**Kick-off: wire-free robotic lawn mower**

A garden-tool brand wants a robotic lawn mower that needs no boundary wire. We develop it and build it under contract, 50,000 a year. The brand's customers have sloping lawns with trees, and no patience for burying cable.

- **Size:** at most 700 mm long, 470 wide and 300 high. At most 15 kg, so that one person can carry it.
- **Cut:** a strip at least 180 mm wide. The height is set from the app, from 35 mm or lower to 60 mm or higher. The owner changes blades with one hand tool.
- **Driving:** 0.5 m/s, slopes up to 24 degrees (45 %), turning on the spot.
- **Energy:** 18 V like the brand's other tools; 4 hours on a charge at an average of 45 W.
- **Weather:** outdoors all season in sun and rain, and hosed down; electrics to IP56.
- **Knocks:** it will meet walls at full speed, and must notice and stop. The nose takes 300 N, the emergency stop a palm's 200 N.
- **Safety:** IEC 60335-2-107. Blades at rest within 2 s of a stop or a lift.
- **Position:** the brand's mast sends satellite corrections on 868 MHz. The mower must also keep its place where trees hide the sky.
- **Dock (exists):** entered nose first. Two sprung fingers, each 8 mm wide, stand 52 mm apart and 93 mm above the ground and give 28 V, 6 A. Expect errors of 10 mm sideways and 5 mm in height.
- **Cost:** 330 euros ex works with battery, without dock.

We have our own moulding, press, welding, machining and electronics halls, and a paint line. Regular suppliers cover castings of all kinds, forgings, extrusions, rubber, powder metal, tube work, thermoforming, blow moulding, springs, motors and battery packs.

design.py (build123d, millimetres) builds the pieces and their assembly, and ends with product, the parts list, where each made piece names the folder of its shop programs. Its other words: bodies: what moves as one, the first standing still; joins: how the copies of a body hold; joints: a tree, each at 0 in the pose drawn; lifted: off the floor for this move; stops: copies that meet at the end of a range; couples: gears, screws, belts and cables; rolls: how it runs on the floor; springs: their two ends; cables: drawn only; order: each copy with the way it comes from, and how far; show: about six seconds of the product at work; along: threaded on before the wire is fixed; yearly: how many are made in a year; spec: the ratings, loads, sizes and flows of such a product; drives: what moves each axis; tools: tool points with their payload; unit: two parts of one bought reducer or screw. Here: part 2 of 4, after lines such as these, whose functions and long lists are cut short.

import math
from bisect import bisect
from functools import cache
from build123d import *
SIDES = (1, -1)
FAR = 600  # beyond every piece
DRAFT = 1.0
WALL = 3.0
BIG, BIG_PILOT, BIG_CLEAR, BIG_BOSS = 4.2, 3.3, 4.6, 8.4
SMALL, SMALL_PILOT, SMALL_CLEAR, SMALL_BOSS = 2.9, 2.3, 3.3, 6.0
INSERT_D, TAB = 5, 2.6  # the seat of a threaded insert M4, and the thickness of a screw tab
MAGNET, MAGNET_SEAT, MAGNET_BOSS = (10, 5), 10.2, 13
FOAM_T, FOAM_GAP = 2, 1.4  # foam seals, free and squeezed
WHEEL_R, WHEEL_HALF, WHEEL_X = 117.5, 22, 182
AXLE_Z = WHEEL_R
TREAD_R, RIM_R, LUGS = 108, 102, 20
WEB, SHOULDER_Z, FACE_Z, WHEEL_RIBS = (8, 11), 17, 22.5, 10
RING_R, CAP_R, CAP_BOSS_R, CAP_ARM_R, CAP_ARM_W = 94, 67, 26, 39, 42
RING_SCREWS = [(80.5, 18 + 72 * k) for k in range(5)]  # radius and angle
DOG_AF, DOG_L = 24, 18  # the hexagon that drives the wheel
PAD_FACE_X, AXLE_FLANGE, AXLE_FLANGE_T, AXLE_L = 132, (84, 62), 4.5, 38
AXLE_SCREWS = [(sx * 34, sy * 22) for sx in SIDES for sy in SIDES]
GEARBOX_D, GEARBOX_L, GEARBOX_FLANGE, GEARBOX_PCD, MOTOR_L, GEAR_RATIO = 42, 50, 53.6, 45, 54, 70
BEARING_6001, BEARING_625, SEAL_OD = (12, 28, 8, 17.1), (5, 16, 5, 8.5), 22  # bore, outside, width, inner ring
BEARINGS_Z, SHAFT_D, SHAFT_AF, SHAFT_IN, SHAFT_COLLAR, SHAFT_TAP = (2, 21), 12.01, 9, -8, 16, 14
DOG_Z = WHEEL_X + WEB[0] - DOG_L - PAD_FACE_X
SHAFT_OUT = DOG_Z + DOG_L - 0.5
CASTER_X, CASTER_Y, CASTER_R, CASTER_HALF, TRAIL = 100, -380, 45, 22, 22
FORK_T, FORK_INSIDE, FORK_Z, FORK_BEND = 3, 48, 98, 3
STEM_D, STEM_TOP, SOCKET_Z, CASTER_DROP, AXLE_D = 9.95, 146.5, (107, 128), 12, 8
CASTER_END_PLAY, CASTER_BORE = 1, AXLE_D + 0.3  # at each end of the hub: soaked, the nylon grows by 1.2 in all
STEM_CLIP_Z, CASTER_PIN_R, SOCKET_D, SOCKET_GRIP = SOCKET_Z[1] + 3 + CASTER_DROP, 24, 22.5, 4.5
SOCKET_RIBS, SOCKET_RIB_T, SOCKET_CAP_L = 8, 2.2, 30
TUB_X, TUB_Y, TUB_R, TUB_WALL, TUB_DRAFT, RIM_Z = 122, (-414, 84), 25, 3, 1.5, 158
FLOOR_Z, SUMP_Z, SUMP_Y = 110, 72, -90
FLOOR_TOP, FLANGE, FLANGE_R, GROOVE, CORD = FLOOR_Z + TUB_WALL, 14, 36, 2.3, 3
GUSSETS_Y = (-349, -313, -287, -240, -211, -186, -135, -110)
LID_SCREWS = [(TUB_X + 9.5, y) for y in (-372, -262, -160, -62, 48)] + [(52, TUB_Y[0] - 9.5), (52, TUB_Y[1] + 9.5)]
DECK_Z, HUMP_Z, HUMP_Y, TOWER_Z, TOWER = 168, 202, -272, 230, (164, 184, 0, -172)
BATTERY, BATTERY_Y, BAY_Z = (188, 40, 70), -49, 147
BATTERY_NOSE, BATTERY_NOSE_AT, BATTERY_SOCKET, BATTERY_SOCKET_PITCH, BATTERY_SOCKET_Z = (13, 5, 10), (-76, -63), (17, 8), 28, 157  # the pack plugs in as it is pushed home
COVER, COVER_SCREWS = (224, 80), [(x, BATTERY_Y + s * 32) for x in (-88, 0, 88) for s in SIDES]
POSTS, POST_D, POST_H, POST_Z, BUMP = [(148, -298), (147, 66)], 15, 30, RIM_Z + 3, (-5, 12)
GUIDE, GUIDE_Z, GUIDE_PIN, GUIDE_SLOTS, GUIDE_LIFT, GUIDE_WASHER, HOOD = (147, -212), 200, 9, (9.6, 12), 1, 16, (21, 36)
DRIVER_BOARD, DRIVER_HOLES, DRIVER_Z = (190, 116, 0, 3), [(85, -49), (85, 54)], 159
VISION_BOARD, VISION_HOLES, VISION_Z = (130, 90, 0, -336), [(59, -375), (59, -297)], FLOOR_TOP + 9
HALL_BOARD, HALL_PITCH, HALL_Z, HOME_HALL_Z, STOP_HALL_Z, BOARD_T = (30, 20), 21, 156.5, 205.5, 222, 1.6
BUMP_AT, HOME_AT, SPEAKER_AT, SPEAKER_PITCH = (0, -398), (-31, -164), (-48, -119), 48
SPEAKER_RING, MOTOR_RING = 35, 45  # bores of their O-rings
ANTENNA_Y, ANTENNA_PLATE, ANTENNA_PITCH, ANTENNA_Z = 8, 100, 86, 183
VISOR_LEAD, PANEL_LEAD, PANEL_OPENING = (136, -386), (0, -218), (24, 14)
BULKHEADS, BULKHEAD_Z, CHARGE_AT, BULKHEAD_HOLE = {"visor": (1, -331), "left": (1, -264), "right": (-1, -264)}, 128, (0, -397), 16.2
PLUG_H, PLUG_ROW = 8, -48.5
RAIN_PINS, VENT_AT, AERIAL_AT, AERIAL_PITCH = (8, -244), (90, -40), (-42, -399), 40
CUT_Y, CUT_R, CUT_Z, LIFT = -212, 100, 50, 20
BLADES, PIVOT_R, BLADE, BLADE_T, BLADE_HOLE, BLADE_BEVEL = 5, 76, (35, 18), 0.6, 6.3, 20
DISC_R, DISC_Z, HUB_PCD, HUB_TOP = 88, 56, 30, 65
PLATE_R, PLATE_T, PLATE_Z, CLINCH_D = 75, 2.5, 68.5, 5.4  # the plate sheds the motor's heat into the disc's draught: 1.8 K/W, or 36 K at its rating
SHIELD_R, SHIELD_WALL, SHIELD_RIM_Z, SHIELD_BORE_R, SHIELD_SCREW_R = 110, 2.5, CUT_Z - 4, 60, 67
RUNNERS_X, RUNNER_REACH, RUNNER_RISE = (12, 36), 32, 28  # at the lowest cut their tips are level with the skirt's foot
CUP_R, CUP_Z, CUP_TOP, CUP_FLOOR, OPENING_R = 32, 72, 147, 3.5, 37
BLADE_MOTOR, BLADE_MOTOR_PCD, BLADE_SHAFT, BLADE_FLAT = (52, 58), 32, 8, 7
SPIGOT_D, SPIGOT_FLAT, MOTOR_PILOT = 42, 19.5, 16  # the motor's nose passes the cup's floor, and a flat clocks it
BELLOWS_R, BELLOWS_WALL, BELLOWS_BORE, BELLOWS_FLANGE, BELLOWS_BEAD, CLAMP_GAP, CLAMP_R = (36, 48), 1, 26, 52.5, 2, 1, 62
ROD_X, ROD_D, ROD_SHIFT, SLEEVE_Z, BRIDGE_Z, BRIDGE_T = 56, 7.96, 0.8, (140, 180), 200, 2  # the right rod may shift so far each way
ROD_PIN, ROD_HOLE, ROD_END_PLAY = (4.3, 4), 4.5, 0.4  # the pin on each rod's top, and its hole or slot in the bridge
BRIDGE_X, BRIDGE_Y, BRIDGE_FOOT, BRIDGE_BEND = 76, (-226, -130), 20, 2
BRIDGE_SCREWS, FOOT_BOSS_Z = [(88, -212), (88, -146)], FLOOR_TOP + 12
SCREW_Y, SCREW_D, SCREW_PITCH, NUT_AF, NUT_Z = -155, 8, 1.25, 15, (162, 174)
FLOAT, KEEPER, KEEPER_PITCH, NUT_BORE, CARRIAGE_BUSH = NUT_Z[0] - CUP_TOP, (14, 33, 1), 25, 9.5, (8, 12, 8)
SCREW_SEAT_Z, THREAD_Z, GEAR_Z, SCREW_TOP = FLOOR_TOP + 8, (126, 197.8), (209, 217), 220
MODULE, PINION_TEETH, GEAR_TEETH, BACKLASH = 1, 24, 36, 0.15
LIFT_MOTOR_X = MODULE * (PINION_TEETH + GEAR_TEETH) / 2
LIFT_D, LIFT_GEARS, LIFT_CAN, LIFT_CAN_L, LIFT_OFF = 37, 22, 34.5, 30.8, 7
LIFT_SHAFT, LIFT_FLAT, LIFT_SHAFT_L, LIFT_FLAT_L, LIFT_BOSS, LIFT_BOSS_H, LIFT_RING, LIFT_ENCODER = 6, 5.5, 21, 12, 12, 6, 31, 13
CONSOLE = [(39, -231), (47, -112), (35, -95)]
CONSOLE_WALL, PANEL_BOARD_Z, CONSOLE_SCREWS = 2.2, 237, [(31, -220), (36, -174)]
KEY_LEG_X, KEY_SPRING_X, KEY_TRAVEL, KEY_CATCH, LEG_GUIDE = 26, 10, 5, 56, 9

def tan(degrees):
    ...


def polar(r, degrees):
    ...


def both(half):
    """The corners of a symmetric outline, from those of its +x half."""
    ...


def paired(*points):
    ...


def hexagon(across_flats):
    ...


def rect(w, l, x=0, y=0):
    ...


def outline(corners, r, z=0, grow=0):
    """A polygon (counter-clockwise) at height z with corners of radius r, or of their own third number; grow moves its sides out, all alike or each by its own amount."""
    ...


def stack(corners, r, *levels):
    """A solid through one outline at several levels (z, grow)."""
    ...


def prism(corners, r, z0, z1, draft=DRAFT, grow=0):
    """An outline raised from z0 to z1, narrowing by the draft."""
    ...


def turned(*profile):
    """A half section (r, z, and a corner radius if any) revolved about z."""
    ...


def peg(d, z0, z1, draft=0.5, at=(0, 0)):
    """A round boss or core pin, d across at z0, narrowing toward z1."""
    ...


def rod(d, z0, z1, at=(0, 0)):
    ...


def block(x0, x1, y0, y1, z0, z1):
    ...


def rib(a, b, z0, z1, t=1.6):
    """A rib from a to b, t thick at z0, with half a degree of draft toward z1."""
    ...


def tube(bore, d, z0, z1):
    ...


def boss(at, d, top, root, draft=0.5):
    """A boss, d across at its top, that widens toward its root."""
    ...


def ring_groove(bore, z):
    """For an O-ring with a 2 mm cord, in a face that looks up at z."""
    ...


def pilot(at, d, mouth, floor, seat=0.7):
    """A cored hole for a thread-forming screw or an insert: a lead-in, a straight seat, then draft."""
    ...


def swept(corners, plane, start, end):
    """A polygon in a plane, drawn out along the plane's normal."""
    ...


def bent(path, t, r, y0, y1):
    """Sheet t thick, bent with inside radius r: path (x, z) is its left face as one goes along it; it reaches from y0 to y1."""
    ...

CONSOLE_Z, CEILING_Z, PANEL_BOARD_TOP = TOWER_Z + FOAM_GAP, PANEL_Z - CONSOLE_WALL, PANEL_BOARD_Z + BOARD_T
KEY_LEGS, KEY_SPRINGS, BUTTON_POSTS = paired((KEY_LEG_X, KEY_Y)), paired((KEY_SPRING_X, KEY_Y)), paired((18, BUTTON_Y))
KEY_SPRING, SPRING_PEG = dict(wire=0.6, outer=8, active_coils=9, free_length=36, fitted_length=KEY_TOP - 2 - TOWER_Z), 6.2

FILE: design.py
def make_key_spring():
    with BuildPart() as spring:
        add(tube(KEY_SPRING["outer"] - 2 * KEY_SPRING["wire"], KEY_SPRING["outer"], 0, KEY_SPRING["fitted_length"]))
    return spring.part


# ================================================================ Drive wheels
def hub_room():
    """The hub's hollow, toward the chassis."""
    return turned((0, -WHEEL_HALF - 1), (RIM_R - 2.4, -WHEEL_HALF - 1), (RIM_R - 3.2, SHOULDER_Z - 2.6), (RING_R + 3.4, SHOULDER_Z - 2.6), (RING_R + 3.2, WEB[0]), (0, WEB[0]))


def make_wheel_hub():
    mouth = WEB[0] - DOG_L
    with BuildPart() as hub:
        add(turned((0, -WHEEL_HALF), (RIM_R, -WHEEL_HALF), (RIM_R - 0.6, SHOULDER_Z), (0, SHOULDER_Z)) - hub_room())
        add([prism(hexagon(DOG_AF + 6.4), 4, WEB[1], mouth), *(rib(polar(DOG_AF / 2 + 2, 360 * k / WHEEL_RIBS), polar(RIM_R - 1.6, 360 * k / WHEEL_RIBS), SHOULDER_Z - 1, mouth + 3, 2.2) for k in range(WHEEL_RIBS))])
        add(turned((0, WEB[1]), (RING_R + 0.7, WEB[1]), (RING_R + 0.9, SHOULDER_Z), (0, SHOULDER_Z)), mode=Mode.SUBTRACT)
        add(prism(hexagon(DOG_AF + 0.06), 0.6, WEB[0], mouth - 1, -0.5), mode=Mode.SUBTRACT)
        Hole(3.3)
        with Locations(*[polar(*p) for p in RING_SCREWS]):
            Hole(SMALL_CLEAR / 2)
        with PolarLocations(CAP_R - 7, 2, 54):
            Hole(4)  # they drain the cap, and take the rod that pushes it out
    return hub.part


def lug(side):
    """One lug of the row on that side of the middle; its outer end slopes."""
    reach = 18 if side > 0 else WHEEL_HALF - 1
    root, tip = rect(11, reach, 0, side * reach / 2), rect(6, reach - 4, 0, side * (reach - 4) / 2)
    narrow = lambda corners, z: outline([(x * (0.8 if y else 1), y) for x, y in corners], 0, z)
    return Plane(origin=(0, 0, 0), x_dir=(0, 1, 0), z_dir=(1, 0, 0)) * Solid.make_loft([narrow(root, TREAD_R - 2), narrow(tip, WHEEL_R)], True)


def make_tyre():
    with BuildPart() as tyre:
        add(turned((RIM_R, -WHEEL_HALF), (TREAD_R - 0.6, -WHEEL_HALF), (TREAD_R, 0), (TREAD_R - 0.6, FACE_Z - 2.5, 4), (RING_R + 1, FACE_Z - 1.5), (RING_R + 0.9, SHOULDER_Z), (RIM_R - 0.6, SHOULDER_Z)))
        with PolarLocations(0, LUGS):
            add(lug(1))
        with PolarLocations(0, LUGS, 180 / LUGS):
            add(lug(-1))
    return tyre.part


def make_wheel_ring():
    back = FACE_Z - 2.2
    with BuildPart() as part:
        add(turned((CAP_R, WEB[1] + 2), (CAP_R + 1.9, WEB[1] + 2), (CAP_R + 2.2, back, 1), (RING_R - 2.3, back - 0.5, 2), (RING_R - 1.9, WEB[1]), (RING_R, WEB[1]), (RING_R - 0.3, FACE_Z - 0.5, 4), (CAP_R + 0.2, FACE_Z, 2)))
        add([boss(polar(*p), SMALL_BOSS, WEB[1], back + 0.5) for p in RING_SCREWS])
        add([pilot(polar(*p), SMALL_PILOT, WEB[1], back) for p in RING_SCREWS], mode=Mode.SUBTRACT)
    return part.part


def cap_relief(inset=0):
    """The cap's raised boss and its four arms."""
    low, top, lean = FACE_Z - 4 - inset, FACE_Z + 0.3 - inset, 2.2
    inset *= 0.6
    with BuildPart() as relief:
        add(turned((CAP_ARM_R - lean + inset, low), (CAP_R - 0.9 - 1.6 * inset, low), (CAP_R - 2 - 1.6 * inset, top), (CAP_ARM_R + lean + inset, top)))
        add(prism(rect(200, CAP_ARM_W), 0, low, top, 25, -inset) + prism(rect(CAP_ARM_W, 200), 0, low, top, 25, -inset), mode=Mode.INTERSECT)
        add(turned((0, low), (CAP_BOSS_R + 1.5 * lean - inset, low), (CAP_BOSS_R - inset, top, 3), (0, top)))
    return relief.part


def make_wheel_cap():
    """Four barbs on its rim snap behind the ring's inner wall; their ramps let go when it is pushed out through the hub."""
    r, foot, base = CAP_R - 0.2, WEB[1], FACE_Z - 3.3
    bead = turned((r - 1, foot), (r - 0.2, foot), (r + 0.7, foot + 1.4), (r - 0.1, foot + 2.3), (r - 1, foot + 2.3))
    with BuildPart() as cap:
        add(turned((0, foot), (r - 0.2, foot), (r, foot + 1.4), (r - 0.15, base), (0, base)))
        with PolarLocations(0, 4, 45):
            add(bead & block(0, CAP_R + 1, -7, 7, foot, base))
        add(cap_relief())
        add([turned((0, foot - 1), (r - 1.6, foot - 1), (r - 1.9, base - 2), (0, base - 2)), cap_relief(2)], mode=Mode.SUBTRACT)
    return cap.part


def double_d(d, across, z0, z1):
    return rod(d, z0, z1) & block(-d, d, -across / 2, across / 2, z0, z1)


def dog_bore(z0, z1):
    return double_d(SHAFT_D + 0.09, SHAFT_AF + 0.06, z0, z1)


def make_drive_dog():
    with BuildPart() as dog:
        extrude(Face(outline(hexagon(DOG_AF), 1)), DOG_L, dir=(0, 0, 1))
        add(dog_bore(0, DOG_L), mode=Mode.SUBTRACT)
    return dog.part


# ================================================================ Drive units
def make_wheel_shaft():
    r, (a, b) = SHAFT_D / 2, (BEARINGS_Z[0] + BEARING_6001[2], BEARINGS_Z[1])
    with BuildPart() as shaft:
        add(turned((0, SHAFT_IN), (r - 0.8, SHAFT_IN), (r, SHAFT_IN + 0.8), (r, a), (SHAFT_COLLAR / 2, a), (SHAFT_COLLAR / 2, b), (r, b), (r, SHAFT_OUT - 0.8), (r - 0.8, SHAFT_OUT), (0, SHAFT_OUT)))
        add([block(-10, 10, s * SHAFT_AF / 2, s * 10, *z) for s in SIDES for z in ((SHAFT_IN, 0.5), (DOG_Z, SHAFT_OUT))], mode=Mode.SUBTRACT)
        add(turned((0, SHAFT_OUT), (3, SHAFT_OUT), (3, SHAFT_OUT - SHAFT_TAP), (2.5, SHAFT_OUT - SHAFT_TAP), (2.5, SHAFT_OUT - SHAFT_TAP - 3), (0, SHAFT_OUT - SHAFT_TAP - 3.9)), mode=Mode.SUBTRACT)
    return shaft.part


AXLE_SHOULDER, BEARING_SEAT = BEARINGS_Z[1] + BEARING_6001[2], BEARING_6001[1] - 0.015
GEARBOX_SCREWS = [polar(GEARBOX_PCD / 2, 90 * k) for k in range(4)]


def axle_casting(face=0):
    """The housing before it is bored; face is stock on its flange."""
    with BuildPart() as casting:
        add(prism(rect(*AXLE_FLANGE), 9, -face, AXLE_FLANGE_T, 2))
        add(turned((0, 1), (19.4, 1), (19.3, AXLE_FLANGE_T), (18.1, AXLE_FLANGE_T, 1), (17.2, AXLE_SHOULDER + 1, 3), (14.6, AXLE_SHOULDER + 4, 2), (14.4, AXLE_L, 1), (0, AXLE_L)))
        with PolarLocations(0, 4, 45):
            add(Solid.make_loft([outline(rect(22, 3.4, 21), 0, 2), outline(rect(7, 2, 13.5), 0, 26)], True))
        add([peg(d, -1, AXLE_FLANGE_T + 1, -1, at) for d, places in ((BIG_CLEAR, AXLE_SCREWS), (3.3, GEARBOX_SCREWS)) for at in places], mode=Mode.SUBTRACT)
    return casting.part


def make_axle_housing():
    r = BEARING_SEAT / 2  # seats for two bearings 6001 and a shaft seal 12 x 22 x 7
    with BuildPart() as housing:
        add(axle_casting())
        add(turned((0, 0), (r + 0.5, 0), (r, 0.5), (r, AXLE_SHOULDER), (SEAL_OD / 2, AXLE_SHOULDER), (SEAL_OD / 2, AXLE_L), (0, AXLE_L)), mode=Mode.SUBTRACT)
    return housing.part


def make_gearbox_case():
    r = GEARBOX_D / 2
    with BuildPart() as case:
        add(turned((r - 4, -GEARBOX_L), (r, -GEARBOX_L), (r, -6), (GEARBOX_FLANGE / 2, -6), (GEARBOX_FLANGE / 2, 0), (13.98, 0), (13.98, BEARINGS_Z[0]), (10.05, BEARINGS_Z[0]), (10.05, -11), (r - 4, -11)))
        with Locations(*GEARBOX_SCREWS):
            Hole(1.5, 6)
    return case.part


def make_gearbox_carrier():
    with BuildPart() as carrier:
        add(turned((0, -38), (5.5, -38), (5.5, -GEARBOX_L + 0.1), (16, -GEARBOX_L + 0.1), (16, -11.1), (10, -11.1), (10, 0), (0, 0)))
        add(dog_bore(SHAFT_IN - 0.5, 0), mode=Mode.SUBTRACT)
    return carrier.part


def make_wheel_motor_stator():
    r, a, b = GEARBOX_D / 2, -GEARBOX_L, -GEARBOX_L - MOTOR_L
    with BuildPart() as stator:
        add(turned((0, b), (r, b, 3), (r, a), (2.53, a), (2.53, a - 6), (11, a - 6), (11, b + 12), (2.53, b + 12), (2.53, b + 6), (0, b + 6)))
        add(block(-9, 9, 8, 16, b - 5, b + 1))  # socket for phases and Hall sensors
    return stator.part


def make_wheel_motor_rotor():
    a, b = -GEARBOX_L, -GEARBOX_L - MOTOR_L
    with BuildPart() as rotor:
        add(turned((0, b + 6.1), (2.5, b + 6.1), (2.5, b + 12.1), (10.5, b + 12.1), (10.5, a - 6.1), (2.5, a - 6.1), (2.5, a + 2), (4.5, a + 2), (4.5, a + 11), (0, a + 11)))
    return rotor.part


# ================================================================ Casters
def caster_room():
    r, w = CASTER_R - WALL, CASTER_HALF - WALL
    return turned((0, -1), (r, -1), (r - 0.3, 8, 20), (r - 2.5, w - 2, 6), (12, w), (0, w))


def make_caster_half():
    """Two of these are welded rim to rim; the pin of each finds the hole of the other. Drawn as welded, without the ridge that melts"""
    with BuildPart() as half:
        add(turned((0, 0), (CASTER_R, 0), (CASTER_R - 0.3, 8, 22), (CASTER_R - 2.7, CASTER_HALF - 2, 8.5), (12, CASTER_HALF), (7.5, CASTER_HALF), (7, FORK_INSIDE / 2 - CASTER_END_PLAY), (0, FORK_INSIDE / 2 - CASTER_END_PLAY)) - caster_room())
        add([boss((0, 0), 12.6, 0, CASTER_HALF - 1), *(rib(polar(5.5, 60 * k), polar(CASTER_R - 1, 60 * k), CASTER_HALF, 3) & caster_room() for k in range(6))])
        add([*(boss((s * CASTER_PIN_R, 0), d, 0, CASTER_HALF - 2) for s, d in zip(SIDES, (3.2, 5.8))), peg(2.6, 0, -2.5, 2, (CASTER_PIN_R, 0))])
        add(peg(2.8, 0, CASTER_HALF - 4, 0.6, (-CASTER_PIN_R, 0)), mode=Mode.SUBTRACT)
        add([rod(CASTER_BORE, 0, FORK_INSIDE), peg(CASTER_BORE + 0.6, 0, CASTER_HALF - 6, 0.75)], mode=Mode.SUBTRACT)  # it runs on the outer end of its bore
    return half.part


FORK_CROWN = (-20, 20)
FORK_LEG = [(FORK_CROWN[0], FORK_Z - 9), (TRAIL - 7, CASTER_R - 11, 9), (TRAIL + 15, CASTER_R - 11, 9), (FORK_CROWN[1], FORK_Z - 9)]  # y and z


def make_caster_fork():
    """Drawn about the stem"""
    x, knee = FORK_INSIDE / 2, FORK_LEG[0][1]
    with BuildPart() as fork:
        add(bent([(x, knee), (x, FORK_Z), (-x, FORK_Z), (-x, knee)], FORK_T, FORK_BEND, *FORK_CROWN))
        add([Plane.YZ * Solid.extrude(Face(outline(FORK_LEG, 0, s * x)), (0, 0, s * FORK_T)) for s in SIDES])
        add([rod(8.2, FORK_Z - 1, FORK_Z + 4), Plane.YZ * rod(AXLE_D + 0.15, -40, 40, (TRAIL, CASTER_R))], mode=Mode.SUBTRACT)
    return fork.part


STEM_FOOT, STEM_COLLAR = FORK_Z - 10.5, (FORK_Z + FORK_T, SOCKET_Z[0] - 3)
STEM_NECK, STEM_THREAD_END = 7.2, STEM_COLLAR[0] - 1.3


def make_caster_stem():
    """M8 below its collar, and the groove for an E-clip DIN 6799 8"""
    r, (a, b), clip = STEM_D / 2, STEM_COLLAR, STEM_CLIP_Z
    with BuildPart() as stem:
        add(turned((0, STEM_FOOT), (3.3, STEM_FOOT), (4, STEM_FOOT + 0.7), (4, STEM_THREAD_END), (STEM_NECK / 2, STEM_THREAD_END), (STEM_NECK / 2, a), (8, a), (8, b), (r, b), (r, clip), (4, clip), (4, clip + 1.05), (r, clip + 1.05), (r, STEM_TOP - 0.6), (r - 0.6, STEM_TOP), (0, STEM_TOP)))
    return stem.part


AXLE_GRIP = FORK_INSIDE + 2 * FORK_T + 0.2


def make_caster_axle():
    """With the groove for an E-clip DIN 6799 6"""
    r = AXLE_D / 2
    with BuildPart() as axle:
        add(turned((0, -2.5), (6.5, -2.5, 0.8), (6.5, 0), (r, 0), (r, AXLE_GRIP), (3, AXLE_GRIP), (3, AXLE_GRIP + 0.75), (r, AXLE_GRIP + 0.75), (r, AXLE_GRIP + 2.5), (r - 0.6, AXLE_GRIP + 3.1), (0, AXLE_GRIP + 3.1)))
    return axle.part


# ================================================================ Sealed chassis
TUB = both([(TUB_X, TUB_Y[0]), (TUB_X, TUB_Y[1])])
SHELF_Z = RIM_Z - GROOVE
CUT_AT, SCREW_AT = (0, CUT_Y), (0, SCREW_Y)
CLAMP_SCREWS = [(x, CUT_Y + y) for x, y in (polar(CLAMP_R, 45 + 90 * k) for k in range(4))]
BATTERY_SOCKET_HOLES = [(BATTERY_NOSE_AT[0] + s * BATTERY_SOCKET_PITCH / 2, BATTERY_NOSE_AT[1]) for s in SIDES]
AERIAL_HOLES = [(AERIAL_AT[0] + s * AERIAL_PITCH / 2, AERIAL_AT[1]) for s in SIDES]
SPEAKER_GRILLE = [polar(r, 360 * k / count) for r, count in ((0, 1), (6.8, 6), (13.6, 12)) for k in range(count)]
SPEAKER_HOLES = [(SPEAKER_AT[0] + s * SPEAKER_PITCH / 2, SPEAKER_AT[1]) for s in SIDES]


def drive_place(side):
    """z points out along the axle, y up."""
    return Pos(side * PAD_FACE_X, 0, AXLE_Z) * Rot(0, 0, side * 90) * Rot(90, 0, 0)


def bulkhead_place(side, y):
    """z points out from the inner face of the tub's flank, x toward the nose."""
    x = TUB_X - TUB_WALL - (SHELF_Z - BULKHEAD_Z) * tan(TUB_DRAFT)
    return Plane((side * x, y, BULKHEAD_Z), x_dir=(0, -1, 0), z_dir=(side, 0, -tan(TUB_DRAFT))).location


def bulkhead_hole(side, y, reach=TUB_X + 1):
    return Plane.YZ * rod(BULKHEAD_HOLE, side * (TUB_X - 6), side * reach, (y, BULKHEAD_Z))


def tub_hollows(grow=0):
    """What the underside has sunk into it: battery bay, handle and the two towers for the driver board."""
    low = SUMP_Z - 1
    return [prism(rect(BATTERY[0] + 1.2, BATTERY[1] + 1.2, 0, BATTERY_Y), 3, BAY_Z + grow, low, -0.75, grow),
            prism(rect(104, 24, 0, 52), 9, 112 + grow, low, -3, grow),
            *(peg(8 + 2 * grow, BAY_Z + grow, low, -1.5, at) for at in paired(DRIVER_HOLES[1]))]


@cache
def tub_body(inset=0):
    """Low under battery and motors, high over the cutter and the casters."""
    with BuildPart() as body:
        add(prism(TUB, TUB_R, SHELF_Z, SUMP_Z + inset, TUB_DRAFT, -inset))
        step = [(-FAR, 0), (SUMP_Y + 3 + inset, 0), (SUMP_Y + inset, FLOOR_Z + inset, 3 + inset), (-FAR, FLOOR_Z + inset)]
        add(Plane.YZ * Solid.extrude(Face(outline(step, 0, -200)), (0, 0, 400)), mode=Mode.SUBTRACT)
        add(tub_hollows(inset), mode=Mode.SUBTRACT)
    return body.part


def tub_band(inner, outer, z0, z1):
    return prism(TUB, TUB_R, z0, z1, DRAFT, outer) - prism(TUB, TUB_R, z0, z1, -DRAFT, inner)


def axle_pad():
    """Carries a drive unit: a ring with the groove for an O-ring 56 x 2, and four blind bosses."""
    root = TUB_X - 2 - PAD_FACE_X
    with BuildPart() as pad:
        add([boss((0, 0), 63, 0, root - 0.6), *(boss(at, BIG_BOSS, 0, root - 0.6) for at in AXLE_SCREWS)])
        add([rib((x * 0.74, y * 0.74), (x * 0.93, y * 0.93), root - 0.6, -1, 2) for x, y in AXLE_SCREWS])
    return pad.part


def axle_opening():
    return [peg(GEARBOX_FLANGE + 0.5, 1, -18), tube(55.6, 61, -1.5, 1), *(pilot(at, BIG_PILOT, 0, -10.5) for at in AXLE_SCREWS)]


def tub_floor_bosses():
    """Bosses that stand in the tub: (place, diameter, root, top, pilot)."""
    return [*((at, SMALL_BOSS, FLOOR_TOP, VISION_Z, SMALL_PILOT) for at in [*paired(*VISION_HOLES), *AERIAL_HOLES]),
            *((at, SMALL_BOSS, BAY_Z + TUB_WALL, BATTERY_SOCKET_Z, SMALL_PILOT) for at in BATTERY_SOCKET_HOLES),
            *((at, SMALL_BOSS, FLOOR_TOP, FLOOR_TOP + 7, SMALL_PILOT) for at in SPEAKER_HOLES),
            *((at, BIG_BOSS, FLOOR_TOP, FOOT_BOSS_Z, BIG_PILOT) for at in paired(*BRIDGE_SCREWS)),
            *((at, SMALL_BOSS, BAY_Z + TUB_WALL, DRIVER_Z, SMALL_PILOT) for at in paired(*DRIVER_HOLES))]


def tub_blind_bosses():
    """Bosses that are screwed into from below, and closed inside: (place, underside)."""
    return [*((at, SUMP_Z) for at in COVER_SCREWS), *((at, FLOOR_Z) for at in CLAMP_SCREWS)]


def bush_seats(d, a, b):
    """A cored bore from a to b, with a tight seat for a bush d across at each end."""
    r = d / 2 - 0.04
    return turned((0, a - 1), (r, a - 1), (r, a + 8), (r - 0.7, a + 8), (r - 0.4, b - 8), (r, b - 8), (r, b + 1), (0, b + 1))


def bead_groove(r, z):
    """For a bead of the bellows that begins at radius r, in a face that looks down at z; it squeezes the bead by a fifth."""
    return tube(2 * r - 0.8, 2 * (r + BELLOWS_BEAD) + 0.8, z - 1, z - CLAMP_GAP + 0.8 * BELLOWS_BEAD)


def socket_bores():
    """For the casters' bushes 10 x 16 x 10."""
    return [Pos(*at) * bush_seats(16, *SOCKET_Z) for at in paired((CASTER_X, CASTER_Y))]


def socket_ribs(at):
    """A star of ribs, up to the cap's rim, ties a caster's socket to the walls and to the floor's cross rib"""
    reach, top = GUSSETS_Y[0] - CASTER_Y, SOCKET_Z[1] - SOCKET_GRIP - 1
    ends = [(angle, reach / max(map(abs, polar(1, angle)))) for angle in range(0, 360, 360 // SOCKET_RIBS)]
    return [(Pos(*at) * rib(polar(9, angle), polar(r, angle), FLOOR_TOP - 1, top, SOCKET_RIB_T)) & tub_body(TUB_WALL / 2) for angle, r in ends]

def make_chassis_tub():
    seat = SLEEVE_Z[0] - LIFT
    with BuildPart() as tub:
        add([tub_body(), prism(TUB, FLANGE_R, SHELF_Z, SHELF_Z - TUB_WALL, DRAFT, FLANGE)])
        add([drive_place(s) * axle_pad() for s in SIDES])
        add([Solid.make_loft([outline(rect(FLANGE + 1, 2.2, s * (TUB_X + FLANGE / 2 - 2.5), y), 0, SHELF_Z - 1), outline(rect(3, 1.4, s * (TUB_X - 1.5), y), 0, FLOOR_Z + 4)], True) for s in SIDES for y in GUSSETS_Y])
        add(tub_body(TUB_WALL), mode=Mode.SUBTRACT)
        # the seal's groove between two lips, and the lid's screws outside it
        add([tub_band(-TUB_WALL, -1, SHELF_Z, RIM_Z), tub_band(3, 5, SHELF_Z, RIM_Z)])
        add([*(peg(BIG_BOSS, SHELF_Z - 1, RIM_Z - 14, 0.5, at) for at in paired(*LID_SCREWS)), *(peg(BIG_BOSS - 1, SHELF_Z - 1, RIM_Z, 0.5, at) for at in paired(*LID_SCREWS))])
        # caster sockets, the lift's seats, and ribs that stiffen the floor
        add([boss(at, SOCKET_D, SOCKET_Z[1], FLOOR_Z + 1) + boss(at, SOCKET_D, SOCKET_Z[0], FLOOR_Z + 1) for at in paired((CASTER_X, CASTER_Y))])
        add([web for at in paired((CASTER_X, CASTER_Y)) for web in socket_ribs(at)])
        add([*(boss(at, 14, seat, FLOOR_TOP - 1) for at in paired((ROD_X, CUT_Y))), boss(SCREW_AT, 21, SCREW_SEAT_Z, FLOOR_TOP - 1), boss(CUT_AT, 2 * OPENING_R + 5, FLOOR_TOP + 6, FLOOR_TOP - 1)])
        add([rib((-TUB_X + 2.5, y), (TUB_X - 2.5, y), FLOOR_TOP - 1, FLOOR_TOP + 6, 2) for y in (-280, GUSSETS_Y[0])])
        add(rib(*paired((78, PLUG_ROW - 5.7)), BAY_Z + TUB_WALL - 1, DRIVER_Z, 1.8))  # backs the driver board under its plugs
        add([*(boss(at, d, top, root - 1) for at, d, root, top, _ in tub_floor_bosses()), *(boss(at, BIG_BOSS, z + 13.5, z + 2) for at, z in tub_blind_bosses())])
        add([*(pilot(at, hole, top, root - 0.5) for at, _, root, top, hole in tub_floor_bosses()), *(pilot(at, BIG_PILOT, z, z + 11.5) for at, z in tub_blind_bosses()),
             *(pilot(at, BIG_PILOT, RIM_Z, RIM_Z - 12) for at in paired(*LID_SCREWS)), *socket_bores(),
             rod(8, FLOOR_TOP, seat + 1, (ROD_X, CUT_Y)), prism(rect(8 + 2 * ROD_SHIFT, 8, -ROD_X, CUT_Y), 3.9, FLOOR_TOP, seat + 1, 0),  # one rod stands in a slot, and takes its place from the carriage
             Pos(*SCREW_AT) * turned((0, FLOOR_TOP), (6.8, FLOOR_TOP), (6.9, SCREW_SEAT_Z - 5), (7.97, SCREW_SEAT_Z - 5), (7.97, SCREW_SEAT_Z + 1), (0, SCREW_SEAT_Z + 1)),  # bearing 625, trapped by the screw
             peg(2 * OPENING_R, FLOOR_Z - 1, FLOOR_TOP + 7, -DRAFT, CUT_AT), rod(BULKHEAD_HOLE, FLOOR_Z - 1, FLOOR_TOP + 1, CHARGE_AT), *(bulkhead_hole(*at) for at in BULKHEADS.values()),
             prism(rect(*BATTERY_SOCKET, *BATTERY_NOSE_AT), 1, BAY_Z - 1, BAY_Z + 4, 0, 0.5),
             Pos(*SPEAKER_AT) * ring_groove(SPEAKER_RING, FLOOR_TOP), Pos(*CUT_AT) * bead_groove(BELLOWS_FLANGE - BELLOWS_BEAD, FLOOR_Z),
             *(rod(4.6, FLOOR_Z - 1, FLOOR_TOP + 1, (SPEAKER_AT[0] + x, SPEAKER_AT[1] + y)) for x, y in SPEAKER_GRILLE)], mode=Mode.SUBTRACT)
        add([drive_place(s) * cut for s in SIDES for cut in axle_opening()], mode=Mode.SUBTRACT)
    return tub.part


def make_lid_seal():
    with BuildPart() as seal:
        path = outline(TUB, TUB_R, SHELF_Z + GROOVE / 2, 1)
        with BuildSketch(Plane(path @ 0, z_dir=path % 0)):
            Circle(CORD / 2)
        sweep(path=path)
    return seal.part


@cache
def lid_body(inset=0):
    """Flat under the visor, higher over the boards, highest over the lift."""
    low = RIM_Z - inset
    hump = both([(TUB_X - 5, HUMP_Y), (TUB_X - 5, TUB_Y[1] - 5)])
    with BuildPart() as body:
        add(stack(TUB, TUB_R, (low, -0.5 - inset), (DECK_Z - inset, -0.9 - inset)))
        add(stack(hump, TUB_R - 5, (low, -inset), (HUMP_Z - 6 - inset / 2, -1.2 - inset), (HUMP_Z - inset, -7 - inset / 2)))
        add(stack(rect(*TOWER), 16, (HUMP_Z - 10, 1 - inset), (TOWER_Z - 4 - inset / 2, -inset), (TOWER_Z - inset, -4 - inset / 2)))
    return body.part


# The Hall boards hang from the lid: over both casters, under the bumper's magnet, over the carriage, and under both legs of the stop key
HALLS = [*(Pos(*at, HALL_Z) * Rot(0, 0, 180) for at in [*paired((CASTER_X, CASTER_Y)), BUMP_AT]), Pos(*HOME_AT, HOME_HALL_Z) * Rot(0, 0, -90),
         *(Pos(*at, STOP_HALL_Z) * Rot(0, 0, s * 90) for at, s in zip(KEY_LEGS, SIDES))]
HALL_HOLES = [tuple((place * Pos(s * HALL_PITCH / 2)).position) for place in HALLS for s in SIDES]
ANTENNA_HOLES = [(x, ANTENNA_Y + y) for x, y in rect(ANTENNA_PITCH, ANTENNA_PITCH)]
HOODS = paired((GUIDE[0], GUIDE[1] + sum(BUMP) / 2))


def guide_hollows():
    return [prism(rect(*HOOD, *at), 4, RIM_Z - 1, GUIDE_Z - TUB_WALL) for at in HOODS]


def make_chassis_lid():
    top, roof = POST_Z, TOWER_Z - 1
    # place, lower end, root and end of the pilot; the bosses of the stop key's boards rise through the roof, and guide its legs
    hanging = [*(((x, y), z + BOARD_T, over - 2, over - 1.3 + LEG_GUIDE * (z == STOP_HALL_Z)) for x, y, z in HALL_HOLES for over in [DECK_Z if z < DECK_Z else TOWER_Z]),
               *((at, ANTENNA_Z + 1, HUMP_Z - 2, HUMP_Z - 1.3) for at in ANTENNA_HOLES)]
    with BuildPart() as lid:
        add([lid_body(), prism(TUB, FLANGE_R, RIM_Z, top, DRAFT, FLANGE)])
        add([prism(rect(40, 22, x - math.copysign(10, x), y), 9.5, RIM_Z, top) for x, y in paired(*POSTS)])  # ears for the shell's posts
        add([rib((x - math.copysign(32, x), y + dy), (x + math.copysign(2, x), y + dy), top - 1, top + 6, 2) for x, y in paired(*POSTS) for dy in (-9.5, 9.5)])
        # hoods for the shell's guides
        add([solid for x, y in HOODS for solid in (prism(rect(HOOD[0] + 22, HOOD[1] + 6.5, x - math.copysign(8, x), y), 7, RIM_Z, top), prism(rect(*HOOD, x, y), 4, top - 1, GUIDE_Z, grow=2.75))])
        add([rib((x - math.copysign(32, x), y + s * 15), (x - math.copysign(11, x), y + s * 15), top - 1, GUIDE_Z - 8, 2) for x, y in HOODS for s in SIDES])
        add([*(boss(at, SMALL_BOSS + 1, PANEL_BOARD_Z, roof) for at in paired(*CONSOLE_SCREWS)), *(boss(at, 3.5, PANEL_BOARD_Z, roof) for at in BUTTON_POSTS),
             *(boss(at, 10, RAIN_Z, roof) for at in paired(RAIN_PINS)), *(peg(SPRING_PEG, roof, TOWER_Z + 6, 1, at) for at in KEY_SPRINGS),
             *(boss((x, y), HALL_PITCH - MAGNET_BOSS - 0.8, TOWER_Z + LEG_GUIDE, roof) for x, y, z in HALL_HOLES if z == STOP_HALL_Z),
             prism(rect(10, 4, 0, CONSOLE[-1][1] + 4), 1, roof, CONSOLE_Z)])  # a pad under the console's tail
        add([lid_body(TUB_WALL), *guide_hollows()], mode=Mode.SUBTRACT)
        add([prism(rect(wide, BUMP[1] - BUMP[0] + GUIDE_PIN + 0.1, *at), GUIDE_PIN / 2, GUIDE_Z - TUB_WALL - 1, GUIDE_Z + 1, 0) for at, wide in zip(HOODS, GUIDE_SLOTS)], mode=Mode.SUBTRACT)
        add([boss(at, SMALL_BOSS, low, root) for at, low, root, _ in hanging])
        add(Pos(LIFT_MOTOR_X, SCREW_Y) * (boss((0, 0), 10.6, GEAR_Z[1] + 0.8, TOWER_Z - 2) - peg(7.6, GEAR_Z[1], TOWER_Z - TUB_WALL)))  # keeps the pinion on its shaft
        add([*(pilot(at, SMALL_PILOT, low, end) for at, low, _, end in hanging), *(rod(BIG_CLEAR, RIM_Z - 1, top + 1, at) for at in paired(*LID_SCREWS, *POSTS)),
             *(rod(SMALL_CLEAR, TOWER_Z - 5, PANEL_BOARD_Z + 1, at) for at in paired(*CONSOLE_SCREWS)), *(rod(3.2, TOWER_Z - 5, RAIN_Z, at) + rod(6.7, RAIN_Z - RAIN_GROOVE, RAIN_Z + 1, at) for at in paired(RAIN_PINS)),
             *(peg(SPRING_PEG - 3, TOWER_Z - 4, TOWER_Z + 4, 1, at) for at in KEY_SPRINGS), rod(12, HUMP_Z - 4, HUMP_Z + 1, VENT_AT), prism(rect(*PANEL_OPENING, *PANEL_LEAD), 3, TOWER_Z - 4, TOWER_Z + 1, 0)], mode=Mode.SUBTRACT)
    return lid.part


RAIN_HEAD, RAIN_THREAD, RAIN_Z, RAIN_GROOVE = (4, 1.2), (-12, -4), TOWER_Z + 3, 1.2


def make_rain_pin():
    """M3; its head shuts the groove of an O-ring 3 x 1.5, and its nut clamps the lead's ring terminal."""
    (r, high), (tip, end) = RAIN_HEAD, RAIN_THREAD
    with BuildPart() as pin:
        add(turned((0, tip), (1.15, tip), (1.5, tip + 0.4), (1.5, end), (1.34, end), (1.34, end + 0.6), (1.5, end + 0.7), (1.5, 0), (r, 0), (r, high, 0.8), (0, high)))
    return pin.part


COVER_Z = SUMP_Z - FOAM_GAP


def make_battery_cover():
    """Its bosses stop it short of the floor, which squeezes the gasket; its ribs carry the pack, and its rim keeps it flat between the screws."""
    plate, under = rect(*COVER, 0, BATTERY_Y), COVER_Z - TUB_WALL
    with BuildPart() as cover:
        add(prism(plate, 14, COVER_Z, under - 4) - prism(plate, 14, under, under - 5, -DRAFT, -2.2))
        add([*(boss(at, 8, SUMP_Z, COVER_Z - 1) for at in COVER_SCREWS), *(rib((x, BATTERY_Y - 18), (x, BATTERY_Y + 18), COVER_Z - 1, BAY_Z - BATTERY[2] - 2, 2) for x in range(-80, 81, 32))])
        with Locations(*COVER_SCREWS):
            Hole(BIG_CLEAR / 2)
    return cover.part


GASKET = [(COVER[0] - 2, COVER[1] - 1, 13), (BATTERY[0] + 6, BATTERY[1] + 5.5, 3)]
GASKET_HOLE, GASKET_HOLES = 8.2, [(x, y - BATTERY_Y) for x, y in COVER_SCREWS]  # the cover's bosses locate it


def make_cover_gasket():
    with BuildPart() as gasket:
        with BuildSketch():
            RectangleRounded(*GASKET[0])
            RectangleRounded(*GASKET[1], mode=Mode.SUBTRACT)
            with Locations(*GASKET_HOLES):
                Circle(GASKET_HOLE / 2, mode=Mode.SUBTRACT)
        extrude(amount=FOAM_T)
    return gasket.part


BATTERY_PAD = (60, 30, 3)


def make_battery_pad():
    with BuildPart() as pad:
        with BuildSketch():
            RectangleRounded(*BATTERY_PAD[:2], 3)
        extrude(amount=BATTERY_PAD[2])
    return pad.part


def make_ground_plane():
    with BuildPart() as plate:
        with BuildSketch():
            RectangleRounded(ANTENNA_PLATE, ANTENNA_PLATE, 6)
            Circle(4, mode=Mode.SUBTRACT)
            with GridLocations(ANTENNA_PITCH, ANTENNA_PITCH, 2, 2):
                Circle(SMALL_CLEAR / 2, mode=Mode.SUBTRACT)
        extrude(amount=1)
    return plate.part


# ================================================================ Cutter and lift; drawn about the spindle
NUT_AT, HOME_MAGNET = (0, SCREW_Y - CUT_Y), (HOME_AT[0], HOME_AT[1] - CUT_Y)
BLADE_MOTOR_SCREWS = [polar(BLADE_MOTOR_PCD / 2, 45 + 90 * k) for k in range(4)]
HUB_SCREWS = [polar(HUB_PCD / 2, 120 * k) for k in range(3)]
KEEPER_SCREWS = [(0, NUT_AT[1] + s * KEEPER_PITCH / 2) for s in SIDES]
BUSH_SEATS = [Pos(*at, z) for at in paired((ROD_X, 0)) for z in (SLEEVE_Z[0], SLEEVE_Z[1] - CARRIAGE_BUSH[2])]
SHIELD_SCREWS = [polar(SHIELD_SCREW_R, 90 * k) for k in range(4)]
PLATE_TOP, SHIELD_Z, MOTOR_FACE_Z, HOME_POST_Z = PLATE_Z + PLATE_T, PLATE_Z - SHIELD_WALL, CUP_Z + CUP_FLOOR, SLEEVE_Z[1] - 1
PIVOTS = [360 * k / BLADES for k in range(BLADES)]


def cup_room():
    return peg(2 * CUP_R - 5.2, MOTOR_FACE_Z, CUP_TOP + 4, -0.75)


def spigot(play, z0, z1):
    return rod(SPIGOT_D + 2 * play, z0, z1) - block(-SPIGOT_D, SPIGOT_D, SPIGOT_FLAT + play, SPIGOT_D, z0, z1)


def make_carriage_bush():
    return tube(*CARRIAGE_BUSH[:2], 0, CARRIAGE_BUSH[2])


def make_motor_cup():
    """The carriage: it runs on four pressed bushes and rests on the lift's nut, which a hexagon keeps from turning. Its floor is caught between motor and plate.
    The post carries the magnet by which the lift homes, at its top, where the nut pushes the carriage."""
    deck = [(ROD_X + 10, -10, 9), (ROD_X + 10, 10, 9), (29, 27, 8), (13, 42, 6), (13, NUT_AT[1] + 17, 9), (-14, NUT_AT[1] + 17, 9), (HOME_MAGNET[0] - 8, HOME_MAGNET[1] + 4, 8), (-40, 22, 8),
            (-ROD_X - 10, 10, 9), (-ROD_X - 10, -10, 9), (-20, -38, 20), (20, -38, 20)]
    top = CUP_TOP + 3
    with BuildPart() as cup:
        add([peg(2 * CUP_R, CUP_Z, CUP_TOP + 1, -0.75), rod(2 * BELLOWS_BORE - 1.6, PLATE_TOP, CUP_Z + 1), prism(deck, 0, CUP_TOP, top)])
        add([*(boss(at, 17, end, CUP_TOP + 1.5, 0.75) for at in paired((ROD_X, 0)) for end in SLEEVE_Z), Pos(*NUT_AT) * prism(hexagon(NUT_AF + 6), 3, top - 1, NUT_Z[1] + 3, 0.5),
             boss(HOME_MAGNET, MAGNET_BOSS, HOME_POST_Z, top - 1, 0.75), *(boss(at, SMALL_BOSS, CUP_TOP + 11.5, top - 1) for at in KEEPER_SCREWS)])
        add([*(Solid.make_loft([outline(rect(ROD_X - CUP_R - 5, 2.4, s * (ROD_X + CUP_R - 7) / 2), 0, top - 1), outline(rect(3, 1.8, s * (ROD_X - 7.5)), 0, SLEEVE_Z[1] - 4)], True) for s in SIDES),
             Solid.make_loft([outline(rect(2.4, 17, 0, NUT_AT[1] - 17), 0, top - 1), outline(rect(1.8, 2, 0, NUT_AT[1] - 9.5), 0, NUT_Z[1])], True)])
        add([cup_room(), spigot(0.1, PLATE_Z, MOTOR_FACE_Z + 1), ring_groove(MOTOR_RING, MOTOR_FACE_Z), bead_groove(BELLOWS_BORE, CUP_Z),
             rod(MAGNET_SEAT, HOME_POST_Z - MAGNET[1], HOME_POST_Z + 1, HOME_MAGNET), peg(MAGNET[0] - 0.8, HOME_POST_Z - 4, top, 0.6, HOME_MAGNET),
             *(pilot(at, SMALL_PILOT, CUP_TOP, CUP_TOP + 9.5) for at in KEEPER_SCREWS), *(Pos(*at) * bush_seats(CARRIAGE_BUSH[1], *SLEEVE_Z) for at in paired((ROD_X, 0))),
             Pos(*NUT_AT) * prism(hexagon(NUT_AF + 0.8), 0.5, NUT_Z[1], CUP_TOP - 1, -0.5), rod(NUT_BORE, NUT_Z[1] - 1, SLEEVE_Z[1], NUT_AT)], mode=Mode.SUBTRACT)
    return cup.part


def make_nut_keeper():
    """Shuts the nut's pocket: the carriage floats up this far over a branch. A nut that overruns lands on it, still on the thread."""
    with BuildPart() as keeper:
        with BuildSketch():
            RectangleRounded(*KEEPER[:2], 4)
            Circle(NUT_BORE / 2, mode=Mode.SUBTRACT)
            with GridLocations(0, KEEPER_PITCH, 1, 2):
                Circle(SMALL_CLEAR / 2, mode=Mode.SUBTRACT)
        extrude(amount=KEEPER[2])
    return keeper.part


def make_lift_nut():
    with BuildPart() as part:
        extrude(Face(outline(hexagon(NUT_AF), 1)), NUT_Z[1] - NUT_Z[0], dir=(0, 0, 1))
        Hole(SCREW_D / 2)
    return part.part


SCREW_FOOT, SCREW_NECK, SCREW_JOURNAL, SCREW_CLIP_Z = SCREW_SEAT_Z - BEARING_625[2], 6.4, 5.96, GEAR_Z[1] + 0.1
SCREW_FLAT, SCREW_SEAT_D = LIFT_FLAT - LIFT_SHAFT / 2 - 0.02, BEARING_625[0] + 0.006


def make_lead_screw():
    """M8, from bearing 625 below to a bush above; a flat and an E-clip DIN 6799 4 hold its gear."""
    foot, neck, top = SCREW_SEAT_D / 2, SCREW_NECK / 2, SCREW_JOURNAL / 2
    a, b = THREAD_Z
    with BuildPart() as screw:
        add(turned((0, SCREW_FOOT), (foot - 0.4, SCREW_FOOT), (foot, SCREW_FOOT + 0.4), (foot, SCREW_SEAT_Z), (SCREW_D / 2, SCREW_SEAT_Z), (SCREW_D / 2, a - 3), (neck, a - 3), (neck, a), (SCREW_D / 2, a), (SCREW_D / 2, b - 0.7), (SCREW_D / 2 - 0.7, b), (top, b),
                   (top, SCREW_CLIP_Z), (2, SCREW_CLIP_Z), (2, SCREW_CLIP_Z + 0.75), (top, SCREW_CLIP_Z + 0.75), (top, SCREW_TOP - 0.4), (top - 0.4, SCREW_TOP), (0, SCREW_TOP)))
        add(block(-5, 5, SCREW_FLAT, 5, GEAR_Z[0], SCREW_TOP), mode=Mode.SUBTRACT)
    return screw.part


def gear_outline(teeth):
    """Involute teeth with a pressure angle of 20 degrees; a tooth's middle lies on +x."""
    pitch = MODULE * teeth / 2
    base, root, tip = pitch * math.cos(math.radians(20)), pitch - 1.25 * MODULE, pitch + MODULE
    involute = lambda r: math.degrees(math.tan(a := math.acos(min(base / r, 1))) - a)
    half = lambda r: math.degrees((math.pi * MODULE - BACKLASH) / 4 / pitch) + involute(pitch) - involute(r)
    start, step, edges = max(base, root), 360 / teeth, []
    radii = [root] * (root < base) + [start + (tip - start) * k / 4 for k in range(5)]
    for a in (step * k for k in range(teeth)):
        up, down = [polar(r, a - half(r)) for r in radii], [polar(r, a + half(r)) for r in radii[::-1]]
        edges += [Edge.make_spline(up), Edge.make_three_point_arc(up[-1], polar(tip, a), down[0]), Edge.make_spline(down),
                  Edge.make_three_point_arc(down[-1], polar(root, a + step / 2), polar(root, a + step - half(root)))]
    return Face(Wire(edges))


def spur_gear(teeth, bore):
    """A rim and a hub with a D bore, joined by a web in the middle."""
    width, rim = GEAR_Z[1] - GEAR_Z[0], MODULE * teeth / 2 - 3.2
    with BuildPart() as gear:
        extrude(gear_outline(teeth), width, dir=(0, 0, 1))
        add([turned((5.4, face), (rim, face), (rim - 0.2, web), (5.6, web)) for face, web in ((0, width / 2 - 1.2), (width, width / 2 + 1.2))], mode=Mode.SUBTRACT)
        add(rod(bore, 0, width) - block(-5, 5, LIFT_FLAT - LIFT_SHAFT / 2, 5, 0, width), mode=Mode.SUBTRACT)
    return gear.part


def make_lift_pinion():
    return spur_gear(PINION_TEETH, LIFT_SHAFT - 0.08)


def make_lift_gear():
    return spur_gear(GEAR_TEETH, LIFT_SHAFT + 0.04)


LIFT_MOTOR_SCREWS = [(LIFT_MOTOR_X + LIFT_OFF + x, SCREW_Y + y) for x, y in (polar(LIFT_RING / 2, 120 * k) for k in range(3))]
BRIDGE_HOLES = [(10, SCREW_AT), (12.3, (LIFT_MOTOR_X, SCREW_Y)), (40, (0, -197)), (22, HOME_AT), *((3.4, at) for at in LIFT_MOTOR_SCREWS), (ROD_HOLE, (ROD_X, CUT_Y))]


def make_lift_bridge():
    x, foot = BRIDGE_X, FOOT_BOSS_Z
    with BuildPart() as bridge:
        add(bent([(x + BRIDGE_FOOT, foot), (x, foot), (x, BRIDGE_Z), (-x, BRIDGE_Z), (-x, foot), (-x - BRIDGE_FOOT, foot)], BRIDGE_T, BRIDGE_BEND, *BRIDGE_Y))
        add([*(rod(d, BRIDGE_Z - 1, BRIDGE_Z + 3, at) for d, at in BRIDGE_HOLES), *(rod(BIG_CLEAR, foot - 1, foot + 3, at) for at in paired(*BRIDGE_SCREWS))], mode=Mode.SUBTRACT)
        with BuildSketch(Plane.XY.offset(BRIDGE_Z)):
            with Locations((-ROD_X, CUT_Y)):
                SlotCenterToCenter(2 * ROD_SHIFT, ROD_HOLE)
        extrude(amount=BRIDGE_T, mode=Mode.SUBTRACT)
    return bridge.part


ROD_L = BRIDGE_Z - FLOOR_TOP - ROD_END_PLAY


def make_guide_rod():
    """It stands in the tub, and its shoulder is trapped under the bridge. The right one lies in a slot at each end, and follows the carriage as the nylon swells."""
    with BuildPart() as part:
        add(rod(ROD_D, 0, ROD_L))
        chamfer(part.edges().filter_by(GeomType.CIRCLE), 0.5)
        add(rod(ROD_PIN[0], ROD_L, ROD_L + ROD_PIN[1]))
        chamfer(part.edges().group_by(Axis.Z)[-1], 0.5)
    return part.part


def bellows_line():
    """The middle of the bellows' wall (r, z), from the flange under the cup to the flange under the tub."""
    (low, high), (inner, outer) = (z - CLAMP_GAP + BELLOWS_WALL / 2 for z in (CUP_Z, FLOOR_Z)), BELLOWS_R
    folds = [(outer if k % 2 else inner, low + (high - low) * k / 6) for k in range(7)]
    return [(BELLOWS_BORE, low), *folds, (BELLOWS_FLANGE, high)]


def make_bellows():
    line = bellows_line()
    left, right = [], []
    for k, p in enumerate(Vector(*p) for p in line):
        a, b = ((Vector(*line[j + 1]) - Vector(*line[j])).normalized() for j in (max(k - 1, 0), min(k, len(line) - 2)))
        shift = (a + b).cross(Vector(0, 0, 1)) * (BELLOWS_WALL / 2 / (1 + a.dot(b)))
        turn = a.cross(b).Z
        right.append((p.X + shift.X, p.Y + shift.Y, (0.4 + BELLOWS_WALL * (turn > 0)) * (abs(turn) > 1e-6)))
        left.append((p.X - shift.X, p.Y - shift.Y, (0.4 + BELLOWS_WALL * (turn < 0)) * (abs(turn) > 1e-6)))
    with BuildPart() as bellows:
        add(turned(*right, *left[::-1]))
        add([tube(2 * r, 2 * (r + BELLOWS_BEAD), z - CLAMP_GAP, z - CLAMP_GAP + BELLOWS_BEAD) for r, z in ((BELLOWS_BORE, CUP_Z), (BELLOWS_FLANGE - BELLOWS_BEAD, FLOOR_Z))])
    return bellows.part


def make_bellows_ring():
    under, bore, step = FLOOR_Z - 4, BELLOWS_R[1] + 1.5, BELLOWS_FLANGE + 0.5
    with BuildPart() as part:
        add(turned((bore + 0.1, under), (CLAMP_R + 5.8, under), (CLAMP_R + 6, FLOOR_Z), (step + 0.1, FLOOR_Z), (step, FLOOR_Z - CLAMP_GAP), (bore, FLOOR_Z - CLAMP_GAP)))
        with PolarLocations(CLAMP_R, 4, 45):
            Hole(BIG_CLEAR / 2)
    return part.part


PLATE_HOLES = [(MOTOR_PILOT + 0.2, (0, 0)), *((4.5, at) for at in BLADE_MOTOR_SCREWS), *((CLINCH_D, at) for at in SHIELD_SCREWS)]


def make_motor_plate():
    """It is bolted to the motor's nose, metal to metal; that also sets the squeeze of the O-ring and of the bellows' bead."""
    with BuildPart() as plate:
        with BuildSketch():
            Circle(PLATE_R)
            for d, at in PLATE_HOLES:
                with Locations(at):
                    Circle(d / 2, mode=Mode.SUBTRACT)
        extrude(amount=PLATE_T)
    return plate.part


def shield_body(inset=0):
    return turned((0, SHIELD_RIM_Z - inset), (SHIELD_R - inset * 0.85, SHIELD_RIM_Z - inset), (SHIELD_R - 3.9 - inset, PLATE_Z - inset, 10.5 - inset), (0, PLATE_Z - inset))


def runner_foot(x):
    """The y at which a runner leaves the shield's rim."""
    return -math.sqrt(SHIELD_R ** 2 - x ** 2) - 1


def runner(x):
    """A rib on the shield's front, whose lower edge is a ramp."""
    y, top = runner_foot(x), SHIELD_RIM_Z + RUNNER_RISE + 3
    side = [(y + 16, SHIELD_RIM_Z), (y + 16, PLATE_Z - 1), (y - RUNNER_REACH, top), (y - RUNNER_REACH, top - 3), (y, SHIELD_RIM_Z)]
    return rib((x, y + 20), (x, y - RUNNER_REACH - 4), SHIELD_RIM_Z, top, 3) & swept(side, Plane.YZ, x - 3, x + 3)


def make_blade_shield():
    """A dish over the disc, whose rim hangs 4 below the blades. A push on its runners points near the middle of the bushes, so the carriage rises without jamming."""
    with BuildPart() as shield:
        add([shield_body(), *(runner(s * x) for x in RUNNERS_X for s in SIDES)])
        add([shield_body(SHIELD_WALL), rod(2 * SHIELD_BORE_R, SHIELD_Z - 1, PLATE_TOP), *(rod(4.5, SHIELD_Z - 1, PLATE_TOP, at) for at in SHIELD_SCREWS)], mode=Mode.SUBTRACT)
    return shield.part


DISC_BOSS = (CUT_Z + 1, CUT_Z + 11)


def make_blade_disc():
    top, rim = DISC_Z + 3, DISC_Z - 3
    with BuildPart() as disc:
        add(turned((7.05, DISC_Z), (58, DISC_Z, 10), (66, rim, 10), (DISC_R, rim), (DISC_R, rim + 3, 1), (66.5, rim + 3, 10), (58.5, top, 10), (32, top), (31.8, PLATE_Z - 1.2), (30.2, PLATE_Z - 1.2), (30, top), (7.05, top)))
        with PolarLocations(PIVOT_R, BLADES):
            add([boss((0, 0), 11, DISC_BOSS[0], rim + 1), boss((0, 0), 11, DISC_BOSS[1], rim + 1)])
            Hole(INSERT_D / 2)
        add([rib(polar(31, a), polar(PIVOT_R - 4, a), DISC_Z - 0.5, DISC_BOSS[1] + 0.5, 2) & turned((0, DISC_Z + 1), (60, DISC_Z + 1), (68, rim + 2), (80, rim + 2), (80, DISC_BOSS[1] - 0.5), (0, DISC_BOSS[1] + 2)) for a in PIVOTS])
        with Locations(*HUB_SCREWS):
            Hole(2.25)
    return disc.part


HUB_FLANGE, HUB_FLOOR, HUB_HOLE = (DISC_Z + 3, HUB_TOP), DISC_Z + 2, 4.3


def d_bore(play, z0, z1):
    return rod(BLADE_SHAFT + play, z0, z1) - block(-6, 6, BLADE_FLAT - BLADE_SHAFT / 2 + play / 2, 6, z0, z1)


def make_disc_hub():
    """Its screw draws the floor of the D bore against the shaft's end."""
    a, b = HUB_FLANGE
    with BuildPart() as hub:
        add(turned((0, DISC_Z), (7, DISC_Z), (7, a), (21, a), (21, b), (0, b)))
        add([d_bore(0.05, HUB_FLOOR, b), rod(HUB_HOLE, DISC_Z, b)], mode=Mode.SUBTRACT)
        with Locations(*[(*at, b) for at in HUB_SCREWS]):
            Hole(2)
    return hub.part


BLADE_TIP = CUT_R - PIVOT_R


def make_blade():
    """Drawn about its pivot; both long edges are ground."""
    length, half, land = BLADE[0], BLADE[1] / 2, BLADE_T / tan(BLADE_BEVEL)
    with BuildPart() as blade:
        with BuildSketch(Plane.YZ.offset(BLADE_TIP)):
            Polygon(*both([(half, 0), (half - land, BLADE_T)]), align=None)
        extrude(amount=-length)
        Hole(BLADE_HOLE / 2)
    return blade.part


PIVOT_PLAY, BLADE_SCREW_NECK = DISC_BOSS[0] - CUT_Z, 3.1


def make_blade_screw():
    """M4 with a shoulder on which the blade swings, a 3 mm socket, and a nylon locking patch on its thread."""
    with BuildPart() as screw:
        add(turned((0, -2.8), (5.5, -2.8, 1), (5.5, 0), (3, 0), (3, PIVOT_PLAY), (BLADE_SCREW_NECK / 2, PIVOT_PLAY), (BLADE_SCREW_NECK / 2, PIVOT_PLAY + 1), (2, PIVOT_PLAY + 1), (2, PIVOT_PLAY + 7.5), (1.5, PIVOT_PLAY + 8), (0, PIVOT_PLAY + 8)))
        add(prism(hexagon(3), 0, -2.8, -0.8, 0), mode=Mode.SUBTRACT)
    return screw.part


def make_blade_motor_stator():
    r, a, nose = BLADE_MOTOR[0] / 2, MOTOR_FACE_Z, PLATE_TOP
    b = a + BLADE_MOTOR[1]
    with BuildPart() as stator:
        add([turned((0, a), (r, a), (r, b, 3), (0, b)), spigot(0, nose, a), rod(MOTOR_PILOT, nose - 2, nose)])
        add([rod(BLADE_SHAFT + 0.06, nose - 2, b - 5), rod(26, a + 10, b - 12), *(rod(4, nose, nose + 9, at) for at in BLADE_MOTOR_SCREWS)], mode=Mode.SUBTRACT)
        add(block(-9, 9, -18, -10, b - 1, b + 5))  # socket for phases, Hall sensors and thermistor
    return stator.part


def make_blade_motor_rotor():
    a, end = MOTOR_FACE_Z, HUB_FLOOR
    b = a + BLADE_MOTOR[1]
    with BuildPart() as rotor:
        add(turned((2, end), (3.6, end), (4, end + 0.4), (4, a + 10.1), (12.5, a + 10.1), (12.5, b - 12.1), (4, b - 12.1), (4, b - 5.1), (0, b - 5.1), (0, end + 11), (2, end + 11)))
        add(block(-6, 6, BLADE_FLAT - BLADE_SHAFT / 2, 6, end, HUB_TOP + 2), mode=Mode.SUBTRACT)
    return rotor.part


def make_lift_motor():
    """Gear motor 37 mm with encoder; its shaft stands off the gearbox's middle."""
    end = -LIFT_GEARS - LIFT_CAN_L
    top = Align.CENTER, Align.CENTER, Align.MAX
    with BuildPart() as motor:
        with Locations((0, -LIFT_OFF, 0)):
            Cylinder(LIFT_D / 2, 3, align=top)  # front plate
            Cylinder(LIFT_D / 2 - 0.3, LIFT_GEARS, align=top)
            with Locations((0, 0, 1 - LIFT_GEARS)):
                Cylinder(LIFT_D / 2, 1, align=top)
            with Locations((0, 0, -LIFT_GEARS)):
                Cylinder(LIFT_CAN / 2, LIFT_CAN_L, align=top)
            with PolarLocations(LIFT_RING / 2, 6, 30):
                Cylinder(1.5, 5, align=top, mode=Mode.SUBTRACT)
        fillet(motor.edges().filter_by(GeomType.CIRCLE).group_by(Axis.Z)[0], 2)
        Cylinder(LIFT_BOSS / 2, LIFT_BOSS_H, align=(Align.CENTER, Align.CENTER, Align.MIN))
        Cylinder(LIFT_SHAFT / 2 + 0.03, 2 * LIFT_BOSS_H, mode=Mode.SUBTRACT)
        with Locations((0, -LIFT_OFF, end)):
            Cylinder(5, 2.5, align=top)  # rear bearing
        with Locations((-11, -LIFT_OFF, end), (11, -LIFT_OFF, end)):
            Box(0.5, 3, 6, align=top)  # terminals
        with Locations((0, -LIFT_OFF, end - 2.5)):
            Cylinder(LIFT_CAN / 2 - 1, 1.6, align=top)  # the encoder's board
            Cylinder(7, LIFT_ENCODER - 2.5, align=top)  # its magnet
            with Locations((0, -11, 0)):
                Box(15, 6, 7, align=top)  # plug for six wires
    return motor.part


def make_lift_motor_shaft():
    with BuildPart() as shaft:
        add(rod(LIFT_SHAFT, 0.1 - LIFT_BOSS_H, LIFT_SHAFT_L))
        chamfer(shaft.edges().group_by(Axis.Z)[-1], 0.5)
        add(block(-5, 5, LIFT_FLAT - LIFT_SHAFT / 2, 5, LIFT_SHAFT_L - LIFT_FLAT_L, LIFT_SHAFT_L), mode=Mode.SUBTRACT)
    return shaft.part


# ================================================================ Boards and electrical units
def bare_board(corners, r, holes):
    with BuildPart() as board:
        extrude(Face(outline(corners, r)), BOARD_T, dir=(0, 0, 1))
        add([rod(d, -1, 3, at) for d, at in holes], mode=Mode.SUBTRACT)
    return board.part
